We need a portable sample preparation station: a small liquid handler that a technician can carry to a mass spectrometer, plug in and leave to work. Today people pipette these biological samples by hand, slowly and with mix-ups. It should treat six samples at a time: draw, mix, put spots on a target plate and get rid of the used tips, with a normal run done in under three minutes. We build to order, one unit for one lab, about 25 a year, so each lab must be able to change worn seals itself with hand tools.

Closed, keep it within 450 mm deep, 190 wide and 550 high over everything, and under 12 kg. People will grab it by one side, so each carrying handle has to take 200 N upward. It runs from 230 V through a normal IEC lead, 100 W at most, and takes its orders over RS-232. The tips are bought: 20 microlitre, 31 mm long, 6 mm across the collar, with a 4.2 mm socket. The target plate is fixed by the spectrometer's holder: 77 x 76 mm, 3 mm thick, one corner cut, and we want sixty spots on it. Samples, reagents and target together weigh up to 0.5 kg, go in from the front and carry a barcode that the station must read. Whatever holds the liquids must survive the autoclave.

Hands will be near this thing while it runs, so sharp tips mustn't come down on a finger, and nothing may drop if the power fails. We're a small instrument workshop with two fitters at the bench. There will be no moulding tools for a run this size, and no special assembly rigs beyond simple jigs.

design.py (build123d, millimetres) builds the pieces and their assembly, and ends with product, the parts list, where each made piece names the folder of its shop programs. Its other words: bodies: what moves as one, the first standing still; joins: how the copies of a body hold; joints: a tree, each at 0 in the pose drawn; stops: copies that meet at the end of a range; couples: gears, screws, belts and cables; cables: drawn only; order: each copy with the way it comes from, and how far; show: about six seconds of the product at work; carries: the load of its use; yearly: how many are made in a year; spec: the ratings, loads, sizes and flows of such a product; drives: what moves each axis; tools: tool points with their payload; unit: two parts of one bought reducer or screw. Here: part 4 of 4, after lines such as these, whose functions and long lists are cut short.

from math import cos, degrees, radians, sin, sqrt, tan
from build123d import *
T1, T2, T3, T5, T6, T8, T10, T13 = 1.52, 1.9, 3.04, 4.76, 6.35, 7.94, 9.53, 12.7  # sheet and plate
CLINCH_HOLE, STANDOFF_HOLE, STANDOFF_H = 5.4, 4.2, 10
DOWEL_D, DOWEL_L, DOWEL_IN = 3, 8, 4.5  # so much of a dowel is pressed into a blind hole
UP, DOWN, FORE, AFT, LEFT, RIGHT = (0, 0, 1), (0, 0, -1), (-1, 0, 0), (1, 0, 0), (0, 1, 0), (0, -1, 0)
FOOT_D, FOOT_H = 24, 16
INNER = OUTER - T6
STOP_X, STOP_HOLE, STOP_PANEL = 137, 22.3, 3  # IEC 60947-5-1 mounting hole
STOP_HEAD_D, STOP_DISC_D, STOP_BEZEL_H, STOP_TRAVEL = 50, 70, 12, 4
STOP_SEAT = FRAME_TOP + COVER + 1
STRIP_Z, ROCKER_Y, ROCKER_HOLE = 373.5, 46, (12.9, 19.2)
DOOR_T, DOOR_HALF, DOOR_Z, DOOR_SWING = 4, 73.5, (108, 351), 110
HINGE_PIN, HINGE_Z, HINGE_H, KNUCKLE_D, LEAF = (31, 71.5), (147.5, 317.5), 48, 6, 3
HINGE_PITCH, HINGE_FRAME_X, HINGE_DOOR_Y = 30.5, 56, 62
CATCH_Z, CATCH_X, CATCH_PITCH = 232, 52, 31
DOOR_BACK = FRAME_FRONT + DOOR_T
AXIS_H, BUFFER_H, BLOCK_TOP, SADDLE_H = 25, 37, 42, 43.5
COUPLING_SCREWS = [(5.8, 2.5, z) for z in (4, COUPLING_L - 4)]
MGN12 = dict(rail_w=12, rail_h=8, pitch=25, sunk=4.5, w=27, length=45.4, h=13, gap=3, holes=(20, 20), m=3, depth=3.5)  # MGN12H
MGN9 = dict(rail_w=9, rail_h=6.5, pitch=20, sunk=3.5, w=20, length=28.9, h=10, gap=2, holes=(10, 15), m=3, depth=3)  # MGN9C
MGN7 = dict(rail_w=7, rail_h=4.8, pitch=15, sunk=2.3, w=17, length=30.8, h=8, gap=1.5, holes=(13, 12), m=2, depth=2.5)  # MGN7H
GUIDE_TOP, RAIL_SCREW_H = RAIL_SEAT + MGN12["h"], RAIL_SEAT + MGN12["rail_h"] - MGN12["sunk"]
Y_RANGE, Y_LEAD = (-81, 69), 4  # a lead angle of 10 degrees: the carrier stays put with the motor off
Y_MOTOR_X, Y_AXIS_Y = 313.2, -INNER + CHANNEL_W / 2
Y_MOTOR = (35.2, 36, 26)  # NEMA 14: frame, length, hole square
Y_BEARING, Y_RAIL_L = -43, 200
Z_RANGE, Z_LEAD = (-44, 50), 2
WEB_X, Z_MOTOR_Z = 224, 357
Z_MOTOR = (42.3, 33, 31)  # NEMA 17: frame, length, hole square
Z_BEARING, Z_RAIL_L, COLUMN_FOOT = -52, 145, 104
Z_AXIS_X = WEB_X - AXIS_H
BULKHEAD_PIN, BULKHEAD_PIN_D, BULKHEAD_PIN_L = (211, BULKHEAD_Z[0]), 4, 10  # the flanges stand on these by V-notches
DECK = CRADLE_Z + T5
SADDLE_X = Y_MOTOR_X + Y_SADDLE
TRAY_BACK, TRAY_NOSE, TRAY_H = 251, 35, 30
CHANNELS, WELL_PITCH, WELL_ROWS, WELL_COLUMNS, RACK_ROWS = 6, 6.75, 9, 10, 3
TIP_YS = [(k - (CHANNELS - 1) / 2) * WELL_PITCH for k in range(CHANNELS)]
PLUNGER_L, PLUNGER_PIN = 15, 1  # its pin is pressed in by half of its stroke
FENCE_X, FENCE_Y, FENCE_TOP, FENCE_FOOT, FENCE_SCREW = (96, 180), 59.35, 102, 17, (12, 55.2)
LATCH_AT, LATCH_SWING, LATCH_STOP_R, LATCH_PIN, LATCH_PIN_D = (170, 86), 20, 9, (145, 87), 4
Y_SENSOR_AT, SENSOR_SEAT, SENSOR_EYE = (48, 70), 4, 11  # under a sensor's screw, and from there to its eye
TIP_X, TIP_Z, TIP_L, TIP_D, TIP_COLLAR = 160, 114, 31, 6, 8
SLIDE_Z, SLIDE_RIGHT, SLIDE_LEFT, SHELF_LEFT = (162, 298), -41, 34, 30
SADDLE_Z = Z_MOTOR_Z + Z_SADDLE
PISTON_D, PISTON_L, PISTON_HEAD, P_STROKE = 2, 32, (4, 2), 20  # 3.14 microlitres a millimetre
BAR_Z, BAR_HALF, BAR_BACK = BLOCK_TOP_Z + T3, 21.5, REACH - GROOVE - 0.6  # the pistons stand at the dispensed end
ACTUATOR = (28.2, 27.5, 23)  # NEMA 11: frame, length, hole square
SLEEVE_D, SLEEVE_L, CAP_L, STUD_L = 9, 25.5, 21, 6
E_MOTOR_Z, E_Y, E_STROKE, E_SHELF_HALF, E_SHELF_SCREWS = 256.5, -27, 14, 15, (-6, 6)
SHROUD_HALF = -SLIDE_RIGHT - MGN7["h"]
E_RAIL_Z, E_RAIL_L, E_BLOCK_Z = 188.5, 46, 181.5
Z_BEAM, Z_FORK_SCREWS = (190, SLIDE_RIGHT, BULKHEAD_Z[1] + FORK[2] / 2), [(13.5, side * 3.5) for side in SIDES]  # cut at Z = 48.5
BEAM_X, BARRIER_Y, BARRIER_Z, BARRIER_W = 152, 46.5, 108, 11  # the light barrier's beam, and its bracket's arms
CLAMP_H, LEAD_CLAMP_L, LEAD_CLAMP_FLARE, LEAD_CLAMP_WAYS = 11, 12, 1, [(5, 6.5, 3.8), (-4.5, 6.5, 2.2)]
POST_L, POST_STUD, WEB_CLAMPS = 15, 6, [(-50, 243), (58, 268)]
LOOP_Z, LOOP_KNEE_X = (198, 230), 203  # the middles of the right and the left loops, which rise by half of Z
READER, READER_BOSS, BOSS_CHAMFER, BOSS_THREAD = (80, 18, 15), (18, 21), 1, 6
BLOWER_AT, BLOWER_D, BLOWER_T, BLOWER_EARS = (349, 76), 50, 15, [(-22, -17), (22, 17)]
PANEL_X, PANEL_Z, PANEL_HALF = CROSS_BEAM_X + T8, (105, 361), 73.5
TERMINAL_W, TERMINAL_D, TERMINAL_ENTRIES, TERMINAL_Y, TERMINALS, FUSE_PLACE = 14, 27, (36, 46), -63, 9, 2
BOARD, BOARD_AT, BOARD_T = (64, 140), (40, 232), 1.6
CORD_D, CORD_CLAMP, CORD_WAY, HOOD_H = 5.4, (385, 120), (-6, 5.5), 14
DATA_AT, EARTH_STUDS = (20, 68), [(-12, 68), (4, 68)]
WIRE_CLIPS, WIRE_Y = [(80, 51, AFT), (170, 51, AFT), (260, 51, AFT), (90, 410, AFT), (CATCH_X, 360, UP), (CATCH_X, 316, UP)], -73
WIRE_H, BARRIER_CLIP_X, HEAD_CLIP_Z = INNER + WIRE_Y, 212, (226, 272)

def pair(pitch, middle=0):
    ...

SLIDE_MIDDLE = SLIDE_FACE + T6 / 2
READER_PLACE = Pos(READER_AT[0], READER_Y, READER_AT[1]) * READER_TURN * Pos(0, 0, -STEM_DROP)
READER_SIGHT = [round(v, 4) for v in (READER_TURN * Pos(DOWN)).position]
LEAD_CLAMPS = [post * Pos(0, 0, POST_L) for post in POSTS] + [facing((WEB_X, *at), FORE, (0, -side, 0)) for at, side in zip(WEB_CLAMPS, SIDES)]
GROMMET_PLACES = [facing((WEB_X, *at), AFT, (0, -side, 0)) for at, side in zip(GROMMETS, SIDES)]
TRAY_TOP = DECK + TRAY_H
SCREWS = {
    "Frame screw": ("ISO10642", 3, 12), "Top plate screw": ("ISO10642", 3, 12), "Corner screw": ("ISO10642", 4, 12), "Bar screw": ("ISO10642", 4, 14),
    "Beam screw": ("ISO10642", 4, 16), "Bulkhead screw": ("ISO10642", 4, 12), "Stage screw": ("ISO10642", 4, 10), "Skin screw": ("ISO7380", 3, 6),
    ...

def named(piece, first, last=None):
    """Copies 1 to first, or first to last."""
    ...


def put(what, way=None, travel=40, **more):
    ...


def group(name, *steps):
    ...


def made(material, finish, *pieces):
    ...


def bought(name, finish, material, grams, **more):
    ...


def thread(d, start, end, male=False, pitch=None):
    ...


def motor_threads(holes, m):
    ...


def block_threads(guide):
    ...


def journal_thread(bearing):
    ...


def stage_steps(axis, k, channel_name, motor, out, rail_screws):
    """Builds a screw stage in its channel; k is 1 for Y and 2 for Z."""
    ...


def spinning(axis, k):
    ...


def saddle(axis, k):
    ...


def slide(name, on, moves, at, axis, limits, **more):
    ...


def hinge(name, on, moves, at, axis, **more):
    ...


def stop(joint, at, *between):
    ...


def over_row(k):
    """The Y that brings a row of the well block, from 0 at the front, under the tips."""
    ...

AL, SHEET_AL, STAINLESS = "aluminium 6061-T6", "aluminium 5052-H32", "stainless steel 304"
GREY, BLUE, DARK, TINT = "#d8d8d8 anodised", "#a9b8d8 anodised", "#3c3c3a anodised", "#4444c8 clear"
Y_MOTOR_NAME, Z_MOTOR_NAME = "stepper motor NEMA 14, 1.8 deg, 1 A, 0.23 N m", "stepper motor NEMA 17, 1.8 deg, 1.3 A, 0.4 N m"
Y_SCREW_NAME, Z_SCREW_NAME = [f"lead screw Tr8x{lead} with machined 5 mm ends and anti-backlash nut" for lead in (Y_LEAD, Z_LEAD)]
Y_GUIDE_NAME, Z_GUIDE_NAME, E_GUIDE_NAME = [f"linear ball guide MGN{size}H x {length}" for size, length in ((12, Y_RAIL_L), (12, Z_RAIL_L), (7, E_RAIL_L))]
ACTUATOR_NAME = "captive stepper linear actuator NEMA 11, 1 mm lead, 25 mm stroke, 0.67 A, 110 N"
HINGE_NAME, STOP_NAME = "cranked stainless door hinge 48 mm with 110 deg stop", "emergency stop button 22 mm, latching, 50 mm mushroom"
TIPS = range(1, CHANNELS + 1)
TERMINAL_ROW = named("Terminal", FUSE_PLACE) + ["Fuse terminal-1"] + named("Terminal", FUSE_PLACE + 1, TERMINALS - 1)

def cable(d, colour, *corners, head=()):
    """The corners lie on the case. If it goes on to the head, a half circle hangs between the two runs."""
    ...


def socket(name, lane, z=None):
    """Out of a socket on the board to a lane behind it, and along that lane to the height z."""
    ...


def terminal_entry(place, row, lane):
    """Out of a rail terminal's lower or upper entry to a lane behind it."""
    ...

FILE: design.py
def clamp_way(k, way, top):
    """From the loop up through one way of a lead clamp, to the height top. The clamps are the head's right and left, then the bulkhead's."""
    x, h, _ = LEAD_CLAMP_WAYS[way]
    at = (LEAD_CLAMPS[k] * Pos(x, 0, h)).position
    return [(at.X, at.Y, z) for z in (LOOP_Z[k % 2], at.Z - LEAD_CLAMP_L / 2, top)]


def to_loop(k, way, x):
    """From x forward through one way of the right (0) or the left (1) grommet, and down through the bulkhead's clamp to the loop."""
    at = (GROMMET_PLACES[k] * Pos(LEAD_CLAMP_WAYS[way][0], 0, 0)).position
    return [(x, at.Y, at.Z), (LOOP_KNEE_X, at.Y, at.Z), *clamp_way(k + 2, way, WEB_CLAMPS[k][1] + LEAD_CLAMP_L)[::-1]]


def barrier_lead(side):
    """From the receiver (-1) or the sender (1) back through the clip under its arm."""
    x, y, low, high = BEAM_X + SENSOR_EYE + 8, side * BARRIER_Y, BARRIER_Z - 4, BARRIER_Z - WIRE_H
    return [(x, y, low), (x + 10, y, low), (x + 25, y, high), (BARRIER_CLIP_X + 6, y, high)]


CORD_X, CORD_Y = CORD_CLAMP[0] + CORD_WAY[0], CORD_WAY[1] - INNER
READER_LEAD = [tuple((READER_PLACE * Pos(0.65 * READER[0] + out, 0, -7)).position) for out in (9.5, 0)]
BOARD_FACE = PANEL_X + STANDOFF_H + BOARD_T
EARTH, RED, BLACK, LOOM = "#90b830", "#c02820", "#282828", "#b4b4b4"

# Rails
#   230 V, 0.5 A: a sheathed two-core cord, gripped in the inlet's boot, in a screwed clamp and in the supply's hood; the inlet holds a 2 A fuse.
#   Earth: from the inlet to a stud of its own on the rear bar, and from a second stud to the supply; toothed washers cut the anodising.
#   24 V, 1.4 A: through the T2A fuse, which the supply's 4.2 A blows, and the power switch to the rail terminals, which plug-in bridges
#     join in groups: 24 V, 0 V, motor rail. On the board a 0.3 A resettable fuse guards the logic and the blower.
#   Motor rail, 24 V, 1.2 A: through both contacts of the safety relay and a 1.5 ohm resistor that limits the inrush to 16 A.
#   5 V, 0.35 A: a 0.5 A converter on the board, for the controller, the drivers' logic, the sensors, the display and the reader.
# Stop circuit
#   The stop button and the door contact each break both input channels of the relay, which compares them and limits their current.
#   A hand under the door is guarded by a light barrier, whose 2 mm beam crosses 8 ahead of the tips and 10 above the tray: a finger breaks it
#     before it can lie between the two. The receiver's light-on output is the relay's supply, so the drives stop in 30 ms, 0.75 of Z's travel.
#     After each run the controller puts the sender out (24 V 15 mA, a transistor on D10), and locks if the motor rail doesn't fall
#   Releasing the button, shutting the door or clearing the beam starts nothing: the relay closes only when the start switch is pressed and let go.
# Loads, each on the socket of its name
#   Motors Y and Z, actuators P and E: an A4988 driver module each, in quarter steps, set to the peak in DRIVER_AMPS; 0.25 mm2 cores, 3 A plugs.
#     Each has an enable line of its own, from an I2C port. P and E lock themselves, and are on only while they move: 5 W for a sixth of the
#     time, which warms the head by 1.3 K.
#   Home sensors Y, Z, P, E: inputs A0 to A3. The flags of Z and P cut the beam of a slotted switch; those of Y and E pass across a reflective one.
#     Tray sensor: A6; it finds the dark target's edge, so that a tray off its stop is refused. Start switch, second pole: A7. Display: I2C.
#   Reader: D12. Motor rail present: D11. Blower 0.1 A: a transistor on D13. Data socket: RS-232, through a transceiver that bears 15 kV of static.
#   There is no brake and no encoder. Every start homes Z upward, then Y, then P downward over the wash row, so that homing only empties the tips.
#     From there a draw ends at P = 10: 28 microlitres, in a tip that holds 44.
DRIVER_AMPS = {"Y": 0.4, "Z": 0.78, "P": 0.95, "E": 0.95}  # at most 0.67 A rms; a bare module bears 1 A. Y's is low to spare a hand
CABLES = [
    # mains and earth
    cable(CORD_D, BLACK, (371, -46, 64), (371, -46, 84), (CORD_X, CORD_Y, 104), (CORD_X, CORD_Y, 145), (318, -28, 145), (318, -28, 180)),
    cable(2.4, EARTH, (371, -35, 64), (371, -35, 98), (387.6, -12, 98), (387.6, -12, 81)),
    cable(2.4, EARTH, (387.6, 4, 81), (387.6, 4, 140), (318, -9, 160), (318, -9, 192)),
    # 24 V to the fuse, the power switch, the terminals, the relay and the board
    cable(2.4, RED, *terminal_entry(FUSE_PLACE, 0, 318), (318, -35, 260)),
    cable(2.4, BLACK, *terminal_entry(FUSE_PLACE + 1, 0, 318), (318, -21, 260)),
    cable(2.2, RED, *terminal_entry(FUSE_PLACE, 1, 292), (292, -35, 410), (292, 70, 410), (85, 70, 410), (66, ROCKER_Y, 376), (49.5, ROCKER_Y, 376)),
    cable(2.2, RED, *terminal_entry(FUSE_PLACE - 1, 1, 297), (297, -49, 406), (297, 70, 406), (89, 70, 406), (70, ROCKER_Y, 371), (49.5, ROCKER_Y, 371)),
    cable(4.5, LOOM, *terminal_entry(0, 0, 299), (299, TERMINAL_Y, 271)),
    cable(4.5, LOOM, *socket("supply", 304, 345), *terminal_entry(7, 0, 304)[::-1]),
    # stop circuit
    cable(3.2, LOOM, (270, -58, 276), (270, -58, 290), (236, -58, 290), (236, -58, 404), (205, -71, 404), (STOP_X, -71, 404), (STOP_X, -15, 404)),
    cable(2.2, LOOM, (282, -55, 276), (282, -55, 298), (240, -53, 298), (240, -53, 410), (215, -71, 410), (150, -71, 410),
          (120, WIRE_Y, 410), (CATCH_X, WIRE_Y, 410), (CATCH_X, WIRE_Y, 275), (CATCH_X, -66, 258), (CATCH_X, -66, 243)),
    cable(2.2, LOOM, (286, -61, 276), (286, -61, 295), (232, -61, 295), (232, -62, 398), (205, -71, 398), (100, -71, 398), (70, -ROCKER_Y, 376),
          (49.5, -ROCKER_Y, 376)),
    cable(2.2, LOOM, *barrier_lead(-1), (236, -56, BARRIER_Z - WIRE_H), (236, -54.5, 284.5), (267.5, -54.5, 284.5), (267.5, -54.5, 276)),
    cable(2.2, LOOM, *socket("barrier", 278, BARRIER_Z - WIRE_H), (258, 50, BARRIER_Z - WIRE_H), (240, 50, BARRIER_Z - WIRE_H), *barrier_lead(1)[::-1]),
    # motors; the head's loops are flexible cable, and roll on 31 mm (8 d) for a motor and 27 mm (12 d) for a sensor over the whole of Z
    cable(3.8, LOOM, *socket("Y", 280, 229), (280, 8, 214), (280, 8, 150), (366, 0, 135), (366, 0, 41), (345.7, -12, 41), (345.7, -33, 41)),
    cable(3.8, LOOM, *socket("Z", 290, 413), (241, 0, 413), (241, 0, 386.5), (225.1, 0, 386.5)),
    cable(3.8, LOOM, *socket("P", 283, 262), (283, 59.5, 274), (283, 59.5, 311), (249, 59.5, 311), *to_loop(1, 0, 236),
          head=[*clamp_way(1, 0, 320.5), (TIP_X, 19.1, 320.5)]),
    cable(3.8, LOOM, *socket("E", 284, 304), *to_loop(0, 0, 284), head=[*clamp_way(0, 0, 280.5), (TIP_X, -46.1, 280.5)]),
    # sensors
    cable(2.2, LOOM, *socket("Y home", 288, 140), (288, WIRE_Y, 130), (288, WIRE_Y, 51), (66.5, WIRE_Y, 51), (66.5, -70.7, 70), (56, -70.7, 70)),
    cable(2.2, LOOM, *socket("Z home", 291, 301), (291, Z_BEAM[1], 301), (236, Z_BEAM[1], 301), (236, Z_BEAM[1], 351), (207, Z_BEAM[1], 351)),
    cable(2.2, LOOM, *socket("tray", 307, 284), (274, -10, 284), (236, -20, 284), (236, -23, 130), (211, -23, 108.5), (206, -23, 108.5)),
    cable(2.2, LOOM, *socket("P home", 296, 300), (296, 59.5, 318.5), (249, 59.5, 318.5), *to_loop(1, 1, 236),
          head=[*clamp_way(1, 1, 307), *[(SLIDE_MIDDLE, SLIDE_LEFT + WIRE_H, z) for z in (307, 218)], (164, 43.5, 202), (164, 43.5, 181)]),
    cable(2.2, LOOM, *socket("E home", 303, 291), *to_loop(0, 1, 296), head=[*clamp_way(0, 1, 267), (170, -49, 267), (170, -49, 235), (170, -39.5, 235)]),
    # fascia, reader, blower and data
    cable(2.8, LOOM, *socket("display", 301, 402), (280, 71, 402), (110, 71, 402), (75, 10, 395), (66, 10, STRIP_Z), (49.9, 10, STRIP_Z)),
    cable(2.2, LOOM, *socket("start", 306, 398), (280, 71, 398), (118, 71, 398), (95, 40, 385), (75, -ROCKER_Y, 371), (49.5, -ROCKER_Y, 371)),
    cable(2.8, LOOM, *socket("reader", 311, 394), (280, 71, 394), (140, 71, 394), (140, 68, 260), *READER_LEAD),
    cable(3.8, LOOM, *socket("blower", 290, 140), (BLOWER_AT[0], 64, 125), (BLOWER_AT[0], 64, 101)),
    cable(3.8, LOOM, *socket("data", 283, 128), (371, DATA_AT[0], 118), (371, *DATA_AT), (386, *DATA_AT)),
]

product = {
    "name": "Portable sample preparation station",
    "yearly": 25,
    "pieces": {
        **made(AL, GREY, "Right frame", "Left frame", "Front bar", "Rear bar", "Front beam", "Rear beam", "Cross beam", "Front top plate", "Rear top plate",
               "Foot block", "Y channel", "Support block", "Bearing block", "Nut block", "Y motor bracket", "Z motor plate", "Cradle", "Side bracket",
               "Tray", "Slide plate", "Barrel block", "Rod shelf", "Plunger shelf", "Ejector shelf", "Piston bar", "Ejector", "Ejector guide",
               "Rod keeper", "Reader boss"),
        **made(AL, BLUE, "Tray guide", "Datum guide", "Tray stop", "Home flag"),
        **made(AL, DARK, "Z column", "Plunger block"),
        **made(SHEET_AL, GREY, "Bulkhead", "Electrics panel", "Fan plate", "Reader bracket", "Z flag", "Barrier bracket"),
        **made(SHEET_AL, "black anodised", "Display strip"),
        **made("PC", "clear", "Door"),
        **made("PC", "#8c8c8c clear", "Side skin"),
        **made("PC", TINT, "Roof", "Toe cover"),
        **made("PC", "#a2a2d2 plastic", "Rear cover"),
        **made(STAINLESS, "stainless steel", "Handle", "Handle plug", "Door pull", "Bearing retainer", "Seal plate", "Piston retainer", "Latch", "Bulkhead shim"),
        **made("stainless steel 303", "stainless steel", "Bearing spacer", "Push rod", "Reader stem", "Ejector shoe"),
        **made("stainless steel 430", "stainless steel", "Strike plate"),
        **made("stainless steel 316", "blackened steel", "Target"),
        **made("stainless spring steel 301", "stainless steel", "Well clip"),
        **made("phosphor bronze", "bronze", "Rod bush"),
        **made("acetal (POM)", "black plastic", "Barrel"),
        **made("PTFE", "#d0d0cc plastic", "Well block"),
        **made("ABS V0", "#c0c0be plastic", "Inlet cover"),
        **made("FR4", "green plastic", "Controller board"),
        **{kind: {"bought": f"{standard} M{m}x{length}", "finish": "stainless steel"} for kind, (standard, m, length) in SCREWS.items()},
        "Skin screw": {"bought": "ISO7380 M3x6", "finish": "blackened steel"},
        "Door screw": {"bought": "ISO7380 M3x8", "finish": "blackened steel"},
        "Latch washer": {"bought": "DIN137 M4", "finish": "stainless steel"},
        "Clinch nut": {"bought": "CLINCH M4"},
        "Standoff": {"bought": "STANDOFF M3x10"},
        "Locknut": {"bought": "ISO4035 M5x0.5"},
        "Bearing outer ring": {"bought": "BEARING 625"},
        "Bearing inner ring": {"bought": "BEARING 625"},
        "Bearing shim": bought("shim ring DIN 988 10 x 16 x 0.1", "steel", "steel", 0.1),
        "Column dowel": {"bought": "ISO2338 3x10"},
        **{pin: {"bought": f"ISO2338 {DOWEL_D}x{DOWEL_L}"} for pin in ("Latch stop pin", "Block dowel", "Saddle dowel", "Guide dowel")},
        "Bulkhead pin": {"bought": f"ISO2338 {BULKHEAD_PIN_D}x{BULKHEAD_PIN_L}"},
        "Tray pin": bought("hardened stainless dowel pin ISO 8734 4 x 24", "stainless steel", "stainless steel 420", 2.3),
        "Piston": bought("ground and polished stainless ejector pin 2 g6 x 32, head 4 x 2", "stainless steel", "stainless steel 420", 0.9),
        "Piston seal": {"bought": "ORING 2x1", "material": "rubber FKM"},
        "Cone seal": {"bought": "ORING 2.5x1", "material": "rubber FKM"},
        "Piston cushion": {"bought": "ORING 2x1", "material": "silicone"},  # presses with 4 N, against 1 N of a seal's friction
        "Rod cushion": {"bought": "ORING 5x1.5", "material": "silicone"},  # presses with 15 N, against 7 N to draw the six pistons
        "Guide rod": bought("ground stainless shaft 4 h6 x 74", "stainless steel", "stainless steel 420", 7),
        "Collar bush": bought("flanged plain bush 12 x 14 x 20", "white plastic", "acetal (POM)", 1.5),
        "Tip": bought("pipette tip 20 microlitre, 31 long", "#d8d8d8 plastic", "PP", 0.15),
        "Foot": bought("screw-on rubber foot 24 x 16 with moulded-in steel washer", "black rubber", "rubber NR", 9),
        "Buffer": bought("rubber buffer 8 x 8 with M3 stud", "black rubber", "rubber NR", 1, threads=[thread(3, (0, 0, 0), (0, 0, -5), True)]),
        "Y motor": bought(Y_MOTOR_NAME, "#d4d4d2 paint", "steel", 135, threads=motor_threads(Y_MOTOR[2], 3)),
        "Y rotor": bought(Y_MOTOR_NAME, "steel", "steel", 45),
        "Z motor": bought(Z_MOTOR_NAME, "#e6e6e4 paint", "steel", 200, threads=motor_threads(Z_MOTOR[2], 3)),
        "Z rotor": bought(Z_MOTOR_NAME, "steel", "steel", 60),
        "Actuator": bought(ACTUATOR_NAME, "#c0c0be paint", "steel", 108, threads=motor_threads(ACTUATOR[2], 2.5)),
        "Actuator shaft": bought(ACTUATOR_NAME, "stainless steel", "steel", 11, threads=[thread(3, (0, 0, SLEEVE_L), (0, 0, SLEEVE_L + STUD_L), True)]),
        "Coupling": bought("clamping beam coupling 19 x 25, bores 5 and 5", "aluminium", AL, 13,
                           threads=[thread(2.5, (x, -0.4, z), (x, -7, z)) for x, _, z in COUPLING_SCREWS]),
        "Y lead screw": bought(Y_SCREW_NAME, "stainless steel", STAINLESS, 78, threads=journal_thread(Y_BEARING)),
        "Y nut": bought(Y_SCREW_NAME, "black plastic", "acetal (POM)", 3),
        "Z lead screw": bought(Z_SCREW_NAME, "stainless steel", STAINLESS, 60, threads=journal_thread(Z_BEARING)),
        "Z nut": bought(Z_SCREW_NAME, "black plastic", "acetal (POM)", 3),
        "Y rail": bought(Y_GUIDE_NAME, "stainless steel", "stainless steel 420", 130),
        "Y guide block": bought(Y_GUIDE_NAME, "stainless steel", "stainless steel 420", 54, threads=block_threads(MGN12)),
        "Z rail": bought(Z_GUIDE_NAME, "stainless steel", "stainless steel 420", 94),
        "Z guide block": bought(Z_GUIDE_NAME, "stainless steel", "stainless steel 420", 54, threads=block_threads(MGN12)),
        "E rail": bought(E_GUIDE_NAME, "#c4cce0 steel", "stainless steel 420", 10),
        "E guide block": bought(E_GUIDE_NAME, "stainless steel", "stainless steel 420", 15, threads=block_threads(MGN7)),
        "Left rail": bought("linear ball guide MGN9C x 185", "#a9b8d8 steel", "stainless steel 420", 70),
        "Left guide block": bought("linear ball guide MGN9C x 185", "stainless steel", "stainless steel 420", 16, threads=block_threads(MGN9)),
        "Spring plunger": bought("spring plunger M6 x 15 with locking patch, acetal pin, 2 mm stroke, 6 to 17 N", "blackened steel", "steel", 2,
                                 threads=[thread(6, (0, 0, 0), (0, 0, -PLUNGER_L), True)]),
        "Latch pivot": bought("shoulder screw 4 x 6, M3 with locking patch", "stainless steel", STAINLESS, 2, threads=[thread(3, (0, 0, 0), (0, 0, -3), True)]),
        "Cradle screw": bought("shoulder screw 4 x 5, M3 with locking patch", "stainless steel", STAINLESS, 1.5, threads=[thread(3, (0, 0, 0), (0, 0, -4), True)]),
        "Rod screw": bought("shoulder screw 4 x 6, M3 x 4 with locking patch", "stainless steel", STAINLESS, 2, threads=[thread(3, (0, 0, 0), (0, 0, -4), True)]),
        "Clamp post": bought("hexagon spacer M3 x 15, male and female", "stainless steel", "stainless steel 303", 3,
                             threads=[thread(3, (0, 0, 0), (0, 0, -POST_STUD), True), thread(3, (0, 0, POST_L), (0, 0, POST_L - POST_STUD - 1))]),
        "Clip screw": bought("knurled thumb screw M3 x 6, head 7.5", "stainless steel", STAINLESS, 1.7, threads=[thread(3, (0, 0, 0), (0, 0, -6), True)]),
        "Frame leaf": bought(HINGE_NAME, "stainless steel", STAINLESS, 31),
        "Door leaf": bought(HINGE_NAME, "#70706e steel", STAINLESS, 27, threads=[
            thread(3, (DOOR_BACK - HINGE_PIN[0], HINGE_DOOR_Y - HINGE_PIN[1], z), (DOOR_BACK - HINGE_PIN[0] + LEAF, HINGE_DOOR_Y - HINGE_PIN[1], z)) for z in pair(HINGE_PITCH)]),
        "Door catch": bought("magnetic door catch 20 N with two-channel safety contact, 24 V 0.5 A", "#b4b4b4 plastic", "PA6", 14),
        "Stop button": bought(STOP_NAME, "black plastic", "PA6", 18, threads=[thread(22, (0, 0, 0), (0, 0, -11.5), True, 1)]),
        "Stop mushroom": bought(STOP_NAME, "#e00808 plastic", "PA6", 14),
        "Stop disc": bought("yellow legend disc 70 mm", "#f4e800 plastic", "PVC", 5),
        "Stop nut": bought("ring nut M22x1", "black plastic", "PA6", 2, threads=[thread(22, (0, 0, 0), (0, 0, -5), pitch=1)]),
        "Stop contacts": bought("clip-on switch contact block, 2 NC, 24 V 3 A", "#34343c plastic", "PA6", 30),
        "Start switch": bought("momentary rocker switch 21 x 15, 2 poles NO, 24 V 1 A", "#089818 plastic", "PA6", 4),
        "Power switch": {"bought": "SWITCH rocker", "finish": "#202020 plastic"},
        "Display": bought("display module, 2 x 16 characters, I2C, 5 V 0.2 W", "#484848 plastic", "PC", 16),
        "Barcode reader": bought("barcode reader, serial, 5 V 0.8 W", "#a0a09e plastic", "ABS", 35, threads=[thread(4, (0, 0, 0), (0, 0, -8))]),
        "Blower": bought("radial blower fan 50 x 15, 24 V 2.4 W", "#a8a8a6 plastic", "PBT-GF30", 25),
        "Z home sensor": bought("slotted optical sensor, 6 mm slot, flat foot, repeats to 0.01 mm, 5 V 20 mA", "#b0b0ac plastic", "PC", 3),
        "P home sensor": bought("slotted optical sensor, 6 mm slot, side foot, repeats to 0.01 mm, 5 V 20 mA", "#b0b0ac plastic", "PC", 3),
        "Barrier sender": bought("through-beam optical sensor 8 x 8 x 23, sender, 2 mm beam, 24 V 15 mA", "#b0b0ac plastic", "PC", 4),
        "Barrier receiver": bought("through-beam optical sensor 8 x 8 x 23, receiver, 24 V 15 mA, light-on output 0.2 A", "#b0b0ac plastic", "PC", 4),
        "Face sensor": bought("reflective optical sensor 8 x 8 x 23, side-looking, 5 V 20 mA", "#b0b0ac plastic", "PC", 4),
        "Tray sensor": bought("reflective optical sensor 8 x 8 x 23, edge-looking, 5 V 20 mA", "#b0b0ac plastic", "PC", 4),
        "Upper DIN rail": bought("top-hat DIN rail 35 x 7.5 x 142", "zinc steel", "steel DC01", 50),
        "Lower DIN rail": bought("top-hat DIN rail 35 x 7.5 x 78", "zinc steel", "steel DC01", 28),

        "Terminal": bought("clip-on rail terminal block, 10 A", "#8cc88c plastic", "PA6 V0", 32),
        "Fuse terminal": bought("clip-on rail terminal block with slow 2 A fuse", "#b86878 plastic", "PA6 V0", 36),
        "Safety relay": bought("clip-on two-channel safety relay 24 V with monitored manual reset, 2 NO 6 A", "#b8b8b6 paint", "steel", 170),
        "Power supply": bought("clip-on power supply 100-240 V to 24 V 100 W, with terminal hood and cord grip", "#c4c4c2 paint", "steel", 420),
        "Mains inlet": bought("IEC C14 mains inlet with 2 A fuse, 27 deep over its tabs, 250 V", "#c0c0be plastic", "PA6 V0", 18),
        "Inlet boot": bought("insulating rubber boot for a fused C14 inlet, side entry, with cord grip", "black rubber", "rubber EPDM", 6),
        "Cord clamp": bought("screw-down cable clamp 5.4", "#d0d0ce plastic", "PA6", 1),
        "Lead clamp": bought("screw-down twin cable clamp 3.8 and 2.2, with flared mouths", "#d0d0ce plastic", "PA6", 2),
        "Data socket": bought("M8 panel socket, 4 poles, RS-232", "stainless steel", "brass", 7, threads=[thread(8, (0, 0, 0), (0, 0, -8), True)]),
        "Grommet": bought("split rubber grommet for two cables, hole 20, sheet 3", "black rubber", "rubber EPDM", 3),
        "Edge strip": bought("rubber edge strip for 2 mm sheet, 330 long", "black rubber", "rubber EPDM", 3),
        "Loom clip": bought("self-adhesive flat cable clip 21 x 5", "#d0d0ce plastic", "PA6", 1),
        "Wire clip": bought("self-adhesive cable clip 2.2", "#d0d0ce plastic", "PA6", 0.2),
        "Earth washer": bought("toothed lock washer 4.3, DIN 6798 A", "stainless steel", STAINLESS, 0.2),
        "Earth lug": bought("ring terminal M4 for an earth wire", "brass", "copper", 1),
    },
    "bodies": {
        "case": ["Left frame-1"],
        "Y spindle": spinning("Y", 1),
        "Z spindle": spinning("Z", 2),
        "carrier": [*saddle("Y", 1), "Left guide block-1", "Cradle-1", "Side bracket-1", *named("Side bracket screw", 4), *named("Cradle screw", 2),
                    "Tray guide-1", "Datum guide-1", *named("Guide dowel", 2), *named("Guide screw", 4), "Tray stop-1", "Plunger block-1",
                    *named("Spring plunger", 2), "Home flag-1", *named("Deck screw", 5), "Latch stop pin-1", "Latch washer-1"],
        "latch": ["Latch-1", "Latch pivot-1"],
        "tray": ["Tray-1", "Tray pin-1", "Target-1", "Well block-1", *named("Well clip", 2), *named("Clip screw", 2)],
        "head": [*saddle("Z", 2), "Slide plate-1", "Barrel block-1", "Rod shelf-1", "Plunger shelf-1", "Ejector shelf-1", *named("Shelf screw", 8),
                 "Block dowel-1", *named("Barrel", CHANNELS), *named("Piston seal", CHANNELS), *named("Cone seal", CHANNELS), "Seal plate-1",
                 *named("Seal screw", 2), *named("Guide rod", 2), "Collar bush-1", *named("Actuator", 2), *named("Actuator screw", 8),
                 "Ejector guide-1", "E guide block-1", *named("E block screw", 4), *named("Ejector guide screw", 2), "P home sensor-1", "Face sensor-2",
                 "Sensor screw-3", *named("Sensor screw", 8, 9), "Z flag-1", *named("Z flag screw", 2), *named("Clamp post", 2), *named("Lead clamp", 2),
                 *named("Clamp screw", 2, 3), *named("Wire clip", 9, 10)],
        "pistons": ["Piston bar-1", *named("Piston", CHANNELS), *named("Piston cushion", CHANNELS), "Piston retainer-1", *named("Piston bar screw", 2),
                    *named("Rod bush", 2), "Rod keeper-1", *named("Keeper screw", 2), "Rod cushion-1", "Rod screw-1", "Push rod-1", "Actuator shaft-1"],
        "ejector": ["Ejector-1", "E rail-1", *named("E rail screw", 3), "Ejector shoe-1", "Actuator shaft-2"],
        **{f"tip {k}": [f"Tip-{k}"] for k in TIPS},
        "door": ["Door-1", "Door pull-1", "Strike plate-1", *named("Door leaf", 2), *named("Door screw", 6), *named("Pull screw", 2)],
        "mushroom": ["Stop mushroom-1"],
    },
    "joins": [
        *[[f"Clinch nut-{k}", "Bulkhead-1" if k <= 8 else "Electrics panel-1", "press"] for k in range(1, 11)],
        *[[standoff, "Electrics panel-1", "press"] for standoff in named("Standoff", 4)],
        *[[f"Handle plug-{k}", f"Handle-{2 - k % 2}", "weld"] for k in range(1, 5)],
        *[[f"Bearing inner ring-{3 * k}", f"{axis} lead screw-1", "press"] for k, axis in ((1, "Y"), (2, "Z"))],
        *[[f"Coupling-{k}", f"{axis} {shaft}-1", "clamp"] for k, axis in ((1, "Y"), (2, "Z")) for shaft in ("rotor", "lead screw")],
        *[[pin, "Z column-1", "press"] for pin in named("Column dowel", 2)],
        *[[bush, "Piston bar-1", "press"] for bush in named("Rod bush", 2)],
        *[[pin, "Barrel block-1", "press"] for pin in named("Guide rod", 2) + ["Block dowel-1"]],
        *[[f"Saddle dowel-{k}", f"Nut block-{(k + 1) // 2}", "press"] for k in range(1, 5)],
        *[[pin, "Datum guide-1", "press"] for pin in named("Guide dowel", 2)],
        ["Bulkhead pin-1", "Right frame-1", "press"], ["Bulkhead pin-2", "Left frame-1", "press"], ["Inlet boot-1", "Mains inlet-1", "press"],
        *[[unit, "Upper DIN rail-1", "clamp"] for unit in TERMINAL_ROW],
        *[[unit, "Lower DIN rail-1", "clamp"] for unit in ("Safety relay-1", "Power supply-1")],
        *[[switch, "Display strip-1", "snap"] for switch in ("Start switch-1", "Power switch-1")],
        ["Collar bush-1", "Rod shelf-1", "press"], ["Latch stop pin-1", "Side bracket-1", "press"], ["Tray pin-1", "Tray-1", "press"],
        ["Target-1", "Tray-1", "rests"], ["Stop contacts-1", "Stop button-1", "clamp"],
        *[[grommet, "Bulkhead-1", "snap"] for grommet in named("Grommet", 2)], ["Edge strip-1", "Electrics panel-1", "snap"],
        *[[clip, "Left frame-1", "glue"] for clip in named("Loom clip", 2)],
        *[[clip, "Right frame-1", "glue"] for clip in ["Loom clip-3", *named("Wire clip", 6)]],
        *[[clip, "Barrier bracket-1", "glue"] for clip in named("Wire clip", 7, 8)], *[[clip, "Slide plate-1", "glue"] for clip in named("Wire clip", 9, 10)],
    ],
    "joints": [
        slide("Y", "case", "carrier", (SADDLE_X, Y_AXIS_Y, FOOT_H + GUIDE_TOP - 7), AFT, Y_RANGE),
        slide("Z", "case", "head", (WEB_X - GUIDE_TOP + 7, 0, SADDLE_Z), UP, Z_RANGE),
        slide("P", "head", "pistons", (TIP_X, 0, BAR_Z), UP, (0, P_STROKE)),
        slide("E", "head", "ejector", (TIP_X, -SHROUD_HALF - MGN7["rail_h"] / 2, E_BLOCK_Z), UP, (-E_STROKE, 0)),
        hinge("Y spindle", "case", "Y spindle", (Y_MOTOR_X, Y_AXIS_Y, FOOT_H + AXIS_H), AFT),
        hinge("Z spindle", "case", "Z spindle", (Z_AXIS_X, 0, Z_MOTOR_Z), UP),
        # The door swings freely; when it is shut, the catch's magnet holds it with 20 N
        hinge("door", "case", "door", (*HINGE_PIN, CATCH_Z), DOWN, range=[0, DOOR_SWING], holds_by="hand"),
        hinge("latch", "carrier", "latch", (LATCH_AT[0], FENCE_Y - T3 / 2, LATCH_AT[1]), LEFT, range=[0, LATCH_SWING],
              holds_by=["Latch washer-1", "Latch pivot-1"]),
        slide("tray", "carrier", "tray", (TRAY_BACK, 0, DECK), FORE, (0, 155), comes_out=True, after={"latch": LATCH_SWING}),
        slide("stop", "case", "mushroom", (STOP_X, 0, STOP_SEAT), DOWN, (0, STOP_TRAVEL), holds_by=["Stop mushroom-1", "Stop button-1"]),
        *[slide(f"tip {k}", "head", f"tip {k}", (TIP_X, y, TIP_Z + TIP_L), DOWN, (0, 45), comes_out=True, after={"Z": 45},
                holds_by=[f"Tip-{k}", f"Cone seal-{k}"]) for k, y in zip(TIPS, TIP_YS)],
    ],
    "stops": [
        stop("Y", Y_RANGE[0], "Nut block-1", "Buffer-1"), stop("Y", Y_RANGE[1], "Nut block-1", "Buffer-2"),
        stop("Z", Z_RANGE[0], "Nut block-2", "Buffer-3"), stop("Z", Z_RANGE[1], "Nut block-2", "Buffer-4"),
        stop("P", 0, "Piston retainer-1", "Barrel block-1"), stop("P", P_STROKE, "Push rod-1", "Actuator-1"),
        stop("E", -E_STROKE, "Ejector-1", "Barrel block-1"), stop("E", 0, "Ejector shoe-1", "Actuator-2"),
        stop("door", 0, "Strike plate-1", "Door catch-1"), stop("door", DOOR_SWING, "Door leaf-1", "Frame leaf-1"),
        stop("latch", 0, "Latch-1", "Tray pin-1"), stop("latch", LATCH_SWING, "Latch-1", "Latch stop pin-1"),
        stop("tray", 0, "Tray-1", "Tray stop-1"),
        stop("stop", 0, "Stop mushroom-1", "Stop button-1"), stop("stop", STOP_TRAVEL, "Stop mushroom-1", "Stop button-1"),
        *[stop(f"tip {k}", 0, f"Tip-{k}", f"Barrel-{k}") for k in TIPS],
    ],
    "couples": [
        {"follows": "Y spindle", "drive": "Y", "ratio": -360 / Y_LEAD, "between": ["Y lead screw-1", "Y nut-1"], "unit": True},
        {"follows": "Z spindle", "drive": "Z", "ratio": -360 / Z_LEAD, "between": ["Z lead screw-1", "Z nut-1"], "unit": True},
    ],
    # Thrust is 2 pi x torque x efficiency / lead, with the torque at the drivers' setting: Y 0.065 N m, 41%, 4 mm gives 42 N; Z 0.17 N m, 28%,
    # 2 mm gives 150 N, and 250 N if the nut runs at its best. Six tips take 50 N to seat and 30 N to strip; they would pierce skin with less,
    # so it is the light barrier that guards a hand, and no limit on thrust.
    "drives": [
        {"joint": "Y", "by": ["Y motor-1", "Y rotor-1"], "rated": 30, "peak": 40, "speed": 50},
        {"joint": "Z", "by": ["Z motor-1", "Z rotor-1"], "rated": 120, "peak": 150, "speed": 25},
        {"joint": "P", "by": ["Actuator-1", "Actuator shaft-1"], "rated": 80, "peak": 110, "speed": 10},
        {"joint": "E", "by": ["Actuator-2", "Actuator shaft-2"], "rated": 80, "peak": 110, "speed": 10},
    ],
    "tools": [{"on": "Barrel block-1", "at": [TIP_X, 0, TIP_Z], "payload_kg": 0.05}, {"on": "Tray-1", "at": [TIP_X, 0, TRAY_TOP], "payload_kg": 0.5}],
    "carries": [{"on": ["Tray-1"], "newtons": 5}],
    "cables": CABLES,
    "order": [
        group("fence", put("Side bracket-1"), put("Latch stop pin-1", RIGHT)),
        group("left side", put("Left frame-1"), put("Bulkhead pin-2", LEFT), put("Left rail-1", RIGHT), put(named("Rail screw", 15, 19), RIGHT),
              put("Left guide block-1", AFT, 120), put("@fence", RIGHT), put(named("Side bracket screw", 4), RIGHT),
              put(["Frame leaf-1", "Door leaf-1"], RIGHT), put(["Frame leaf-2", "Door leaf-2"], RIGHT), put(named("Hinge screw", 4), RIGHT),
              group("reader", put("Reader bracket-1"), put("Reader boss-1", RIGHT), put("Boss screw-1", LEFT),
                    put("Reader stem-1", READER_SIGHT), put("Barcode reader-1", READER_SIGHT), put("Stem set screw-1", RIGHT)),
              put("@reader", RIGHT), put("Fan plate-1", RIGHT), put(named("Bracket screw", 4), RIGHT),
              put("Blower-1", RIGHT), put(named("Blower screw", 2), RIGHT), put(named("Loom clip", 2), RIGHT)),
        put("@left side"),
        group("toe", put("Front bar-1"), put(named("Foot block", 2), AFT), put(named("Bar screw", 2), FORE)),
        put("@toe", RIGHT, 170),
        group("heel", put("Rear bar-1"), put(named("Foot block", 3, 4), FORE), put(named("Bar screw", 3, 4), AFT), put("Mains inlet-1", AFT),
              put(named("Inlet screw", 2), AFT), put("Inlet boot-1", FORE), put("Inlet cover-1", FORE), put(named("Inlet cover screw", 2), FORE),
              put("Data socket-1", AFT), put(named("Earth washer", 2), FORE), put(named("Earth lug", 2), FORE), put(named("Earth screw", 2), FORE)),
        put("@heel", AFT, 60),
        put("Rear beam-1", RIGHT, 170),
        group("fascia", put("Front beam-1"), put("Display-1", AFT), put(named("Display screw", 2), AFT)),
        put("@fascia", RIGHT, 170),
        group("electrics", put("Electrics panel-1"), put(named("Clinch nut", 9, 10), FORE), put(named("Standoff", 4), FORE), put("Edge strip-1", AFT, 10),
              put(named("Cross beam", 2), FORE), put(["Upper DIN rail-1", "Lower DIN rail-1"], AFT), put(named("Panel screw", 4), AFT),
              put(named("DIN rail screw", 2), AFT), put("Power supply-1", RIGHT, 90), put("Safety relay-1", RIGHT),
              *[put(terminal, LEFT, 150) for terminal in TERMINAL_ROW],
              put("Controller board-1", AFT), put(named("Board screw", 4), AFT)),
        put("@electrics", RIGHT, 170),
        put(named("Frame screw", 8, 14) + named("Corner screw", 3, 4) + named("Beam screw", 5, 8), LEFT),
        group("Y stage", *stage_steps("Y", 1, "Y channel-1", AFT, UP, named("Rail screw", 8)),
              group("Y drive", put("Y motor bracket-1"), put(["Y motor-1", "Y rotor-1"], AFT), put(named("Y motor screw", 4), FORE)),
              put("@Y drive", AFT, 50), put(named("Block screw", 9, 10), DOWN), put("Coupling screw-2", UP)),
        group("right side", put("Right frame-1"), put("Bulkhead pin-1", RIGHT), put(["Loom clip-3", *named("Wire clip", 6)], LEFT), put("@Y stage", LEFT),
              put(named("Stage screw", 4), RIGHT), put("Door catch-1", LEFT), put(named("Catch screw", 2), LEFT),
              put("Cord clamp-1", LEFT), put("Clamp screw-1", LEFT)),
        put("@right side", RIGHT, 60),
        put(named("Frame screw", 7) + named("Corner screw", 2) + named("Beam screw", 4), RIGHT),
        put(named("Foot", 4), DOWN, 20), put(named("Foot screw", 4), DOWN, 25),
        group("cradle", put("Cradle-1"), put(["Tray stop-1", "Plunger block-1", "Home flag-1"], UP), put(named("Deck screw", 5), DOWN),
              put(named("Spring plunger", 2), RIGHT)),
        put("@cradle", path=[[0, 0, 4], [-300, 0, 0]]), put(named("Saddle screw", 4) + named("Cradle screw", 2), UP),
        group("datum", put("Datum guide-1"), put(named("Guide dowel", 2), DOWN)),
        put("@datum", UP, 30), put("Tray guide-1", UP, 30), put(named("Guide screw", 4), UP), put("Face sensor-1", LEFT), put("Sensor screw-1", LEFT),
        group("rod link", put("Push rod-1"), put("Rod keeper-1", DOWN), put("Rod cushion-1", DOWN), put("Rod screw-1", DOWN)),
        group("piston set", put("Piston bar-1"), put(named("Rod bush", 2), UP), put(named("Piston", CHANNELS), DOWN, 20), put(named("Piston cushion", CHANNELS), DOWN),
              put("Piston retainer-1", DOWN), put(named("Piston bar screw", 2), DOWN), put("@rod link", UP), put(named("Keeper screw", 2), UP)),
        group("plunger drive", put("Plunger shelf-1"), put(["Actuator-1", "Actuator shaft-1"], UP), put(named("Actuator screw", 4), DOWN)),
        group("ejector drive", put("Ejector shelf-1"), put(["Actuator-2", "Actuator shaft-2"], UP), put(named("Actuator screw", 5, 8), DOWN),
              put("Ejector shoe-1", DOWN)),
        group("rod support", put("Rod shelf-1"), put("Collar bush-1", UP)),
        *[group(f"barrel {k}", put(f"Barrel-{k}"), put(f"Piston seal-{k}", UP, 10), put(f"Cone seal-{k}", DOWN, 10)) for k in TIPS],
        group("head", put("Barrel block-1"), put("Block dowel-1", AFT), put(named("Guide rod", 2), UP, 80),
              put("@piston set", UP, 80), put("@rod support", UP, 50), put("@plunger drive", UP), put("Slide plate-1", AFT), put(named("Shelf screw", 6), AFT),
              put("P home sensor-1", LEFT), put("Face sensor-2", FORE), put(["Sensor screw-3", *named("Sensor screw", 8, 9)], FORE),
              put("@ejector drive", FORE, 50), put(named("Shelf screw", 7, 8), AFT), put("Z flag-1", UP), put(named("Z flag screw", 2), UP),
              *[put(f"@barrel {k}", DOWN, 15) for k in TIPS], put("Seal plate-1", DOWN, 35), put(named("Seal screw", 2), DOWN),
              put("Clamp post-1", RIGHT), put("Lead clamp-1", RIGHT), put("Clamp screw-2", RIGHT),
              put("Clamp post-2", LEFT), put("Lead clamp-2", LEFT), put("Clamp screw-3", LEFT), put(named("Wire clip", 9, 10), LEFT)),
        group("ejector", put("Ejector-1"), put("E rail-1", RIGHT), put(named("E rail screw", 3), RIGHT), put("E guide block-1", DOWN, 50),
              put("Ejector guide-1", RIGHT), put(named("E block screw", 4), RIGHT)),
        group("Z stage", *stage_steps("Z", 2, "Z column-1", UP, FORE, named("Rail screw", 9, 14)), put(named("Column dowel", 2), AFT),
              put("Tray sensor-1", RIGHT), put("Sensor screw-2", RIGHT)),
        group("light barrier", put("Barrier bracket-1"), put(["Barrier receiver-1", "Barrier sender-1", *named("Wire clip", 7, 8)], DOWN),
              put(named("Sensor screw", 4, 5), DOWN)),
        group("Z drive", put("Z motor plate-1"), put(["Z motor-1", "Z rotor-1"], UP), put(named("Z motor screw", 4), DOWN)),
        group("column", put("Bulkhead-1"), put(named("Clinch nut", 3), LEFT, 10), put(named("Clinch nut", 4, 6), RIGHT, 10),
              put(named("Clinch nut", 7, 8), DOWN, 10), put(named("Grommet", 2), AFT, 15), put("@Z stage", FORE, 60), put(named("Column screw", 4), AFT),
              put("@Z drive", UP), put(named("Motor plate screw", 2), UP), put("Coupling screw-4", FORE), put("Z home sensor-1", UP),
              put(named("Sensor screw", 6, 7), UP), put(named("Lead clamp", 3, 4), FORE), put(named("Clamp screw", 4, 5), FORE),
              put("@light barrier", AFT, 100), put(named("Barrier screw", 2), AFT),
              put("@head", FORE, 50), put(named("Saddle screw", 5, 8), FORE, 60), put("@ejector", FORE), put(named("Ejector guide screw", 2), RIGHT)),
        put("@column", UP, 340), put("Bulkhead shim-1", UP, 290), put(named("Bulkhead screw", 3), RIGHT), put(named("Bulkhead screw", 4, 6), LEFT),
        *[group(f"handle {k}", put(f"Handle-{k}"), put([f"Handle plug-{k}", f"Handle plug-{k + 2}"], DOWN)) for k in (1, 2)],
        group("roof", put("Roof-1"), put(["Front top plate-1", "Rear top plate-1"], DOWN, 70), put("@handle 1", UP), put("@handle 2", UP),
              put(named("Handle screw", 4), DOWN), put("Stop disc-1", UP), put(["Stop button-1", "Stop mushroom-1"], UP),
              put("Stop nut-1", DOWN), put("Stop contacts-1", DOWN)),
        put("@roof", UP, 70), put(named("Top plate screw", 4), RIGHT), put(named("Top plate screw", 5, 8), LEFT),
        put("Display strip-1", FORE), put(named("Strip screw", 2), FORE), put(["Start switch-1", "Power switch-1"], FORE),
        group("tray", put("Tray-1"), put("Tray pin-1", LEFT), put(["Target-1", "Well block-1"], UP), put(named("Well clip", 2), UP), put(named("Clip screw", 2), UP)),
        put("@tray", FORE, 260), put("Latch-1", path=[[0, -3.2, 0], [0, 0, 20], [-70, 0, 0], [0, -36, 0], [-150, 0, 0]]),
        put("Latch washer-1", LEFT), put("Latch pivot-1", LEFT),
        put(named("Tip", CHANNELS), DOWN, 12),
        group("door", put("Door-1"), put("Strike plate-1", AFT), put(named("Door screw", 5, 6), FORE), put("Door pull-1", FORE), put(named("Pull screw", 2), AFT)),
        put("@door", FORE), put(named("Door screw", 4), FORE),
        put("Toe cover-1", FORE), put(named("Cover screw", 2), FORE), put("Rear cover-1", AFT), put(named("Cover screw", 3, 8), AFT),
        put("Side skin-1", RIGHT), put(named("Skin screw", 8), RIGHT), put("Side skin-2", LEFT), put(named("Skin screw", 9, 16), LEFT),
    ],
    "show": [
        {"move": {"Y": -78, "Z": 45}, "seconds": 0.5}, {"move": {"door": 90}, "seconds": 0.35}, {"move": {"door": 0}, "seconds": 0.35},
        {"move": {"Y": -80.5, "Z": 49.5}, "seconds": 0.15},
        {"move": {"Y": over_row(8), "Z": 0, "P": 3}, "seconds": 0.35}, {"move": {"P": 0.9}, "seconds": 0.15},
        {"move": {"Y": over_row(5), "P": 3}, "seconds": 0.2}, {"move": {"Z": -34}, "seconds": 0.25}, {"move": {"P": 9}, "seconds": 0.3},
        {"move": {"Z": -10}, "seconds": 0.2}, {"move": {"Y": over_row(6)}, "seconds": 0.15}, {"move": {"Z": -32}, "seconds": 0.2},
        {"move": {"P": 3.6}, "seconds": 0.3}, {"move": {"Z": 0}, "seconds": 0.25}, {"move": {"Y": 45}, "seconds": 0.5},
        {"move": {"Z": -19}, "seconds": 0.2}, {"move": {"P": 1}, "seconds": 0.2}, {"move": {"Z": 0}, "seconds": 0.2},
        {"move": {"Y": over_row(0)}, "seconds": 0.45}, {"move": {"Z": -36}, "seconds": 0.3}, {"move": {"E": -7.9}, "seconds": 0.2},
        {"move": {"E": -13.9, **{f"tip {k}": 6.7 for k in TIPS}}, "seconds": 0.2},
        {"move": {"E": 0, "Z": 0, **{f"tip {k}": 42.7 for k in TIPS}}, "seconds": 0.4},
    ],
    "spec": {"size": [None, 180, 490], "grams": 10000, "volts": 230, "watts": 100,
             "loads": [{"on": "Handle-1", "newtons": 200, "way": [0, 0, 1]}, {"on": "Handle-2", "newtons": 200, "way": [0, 0, 1]}]},
}
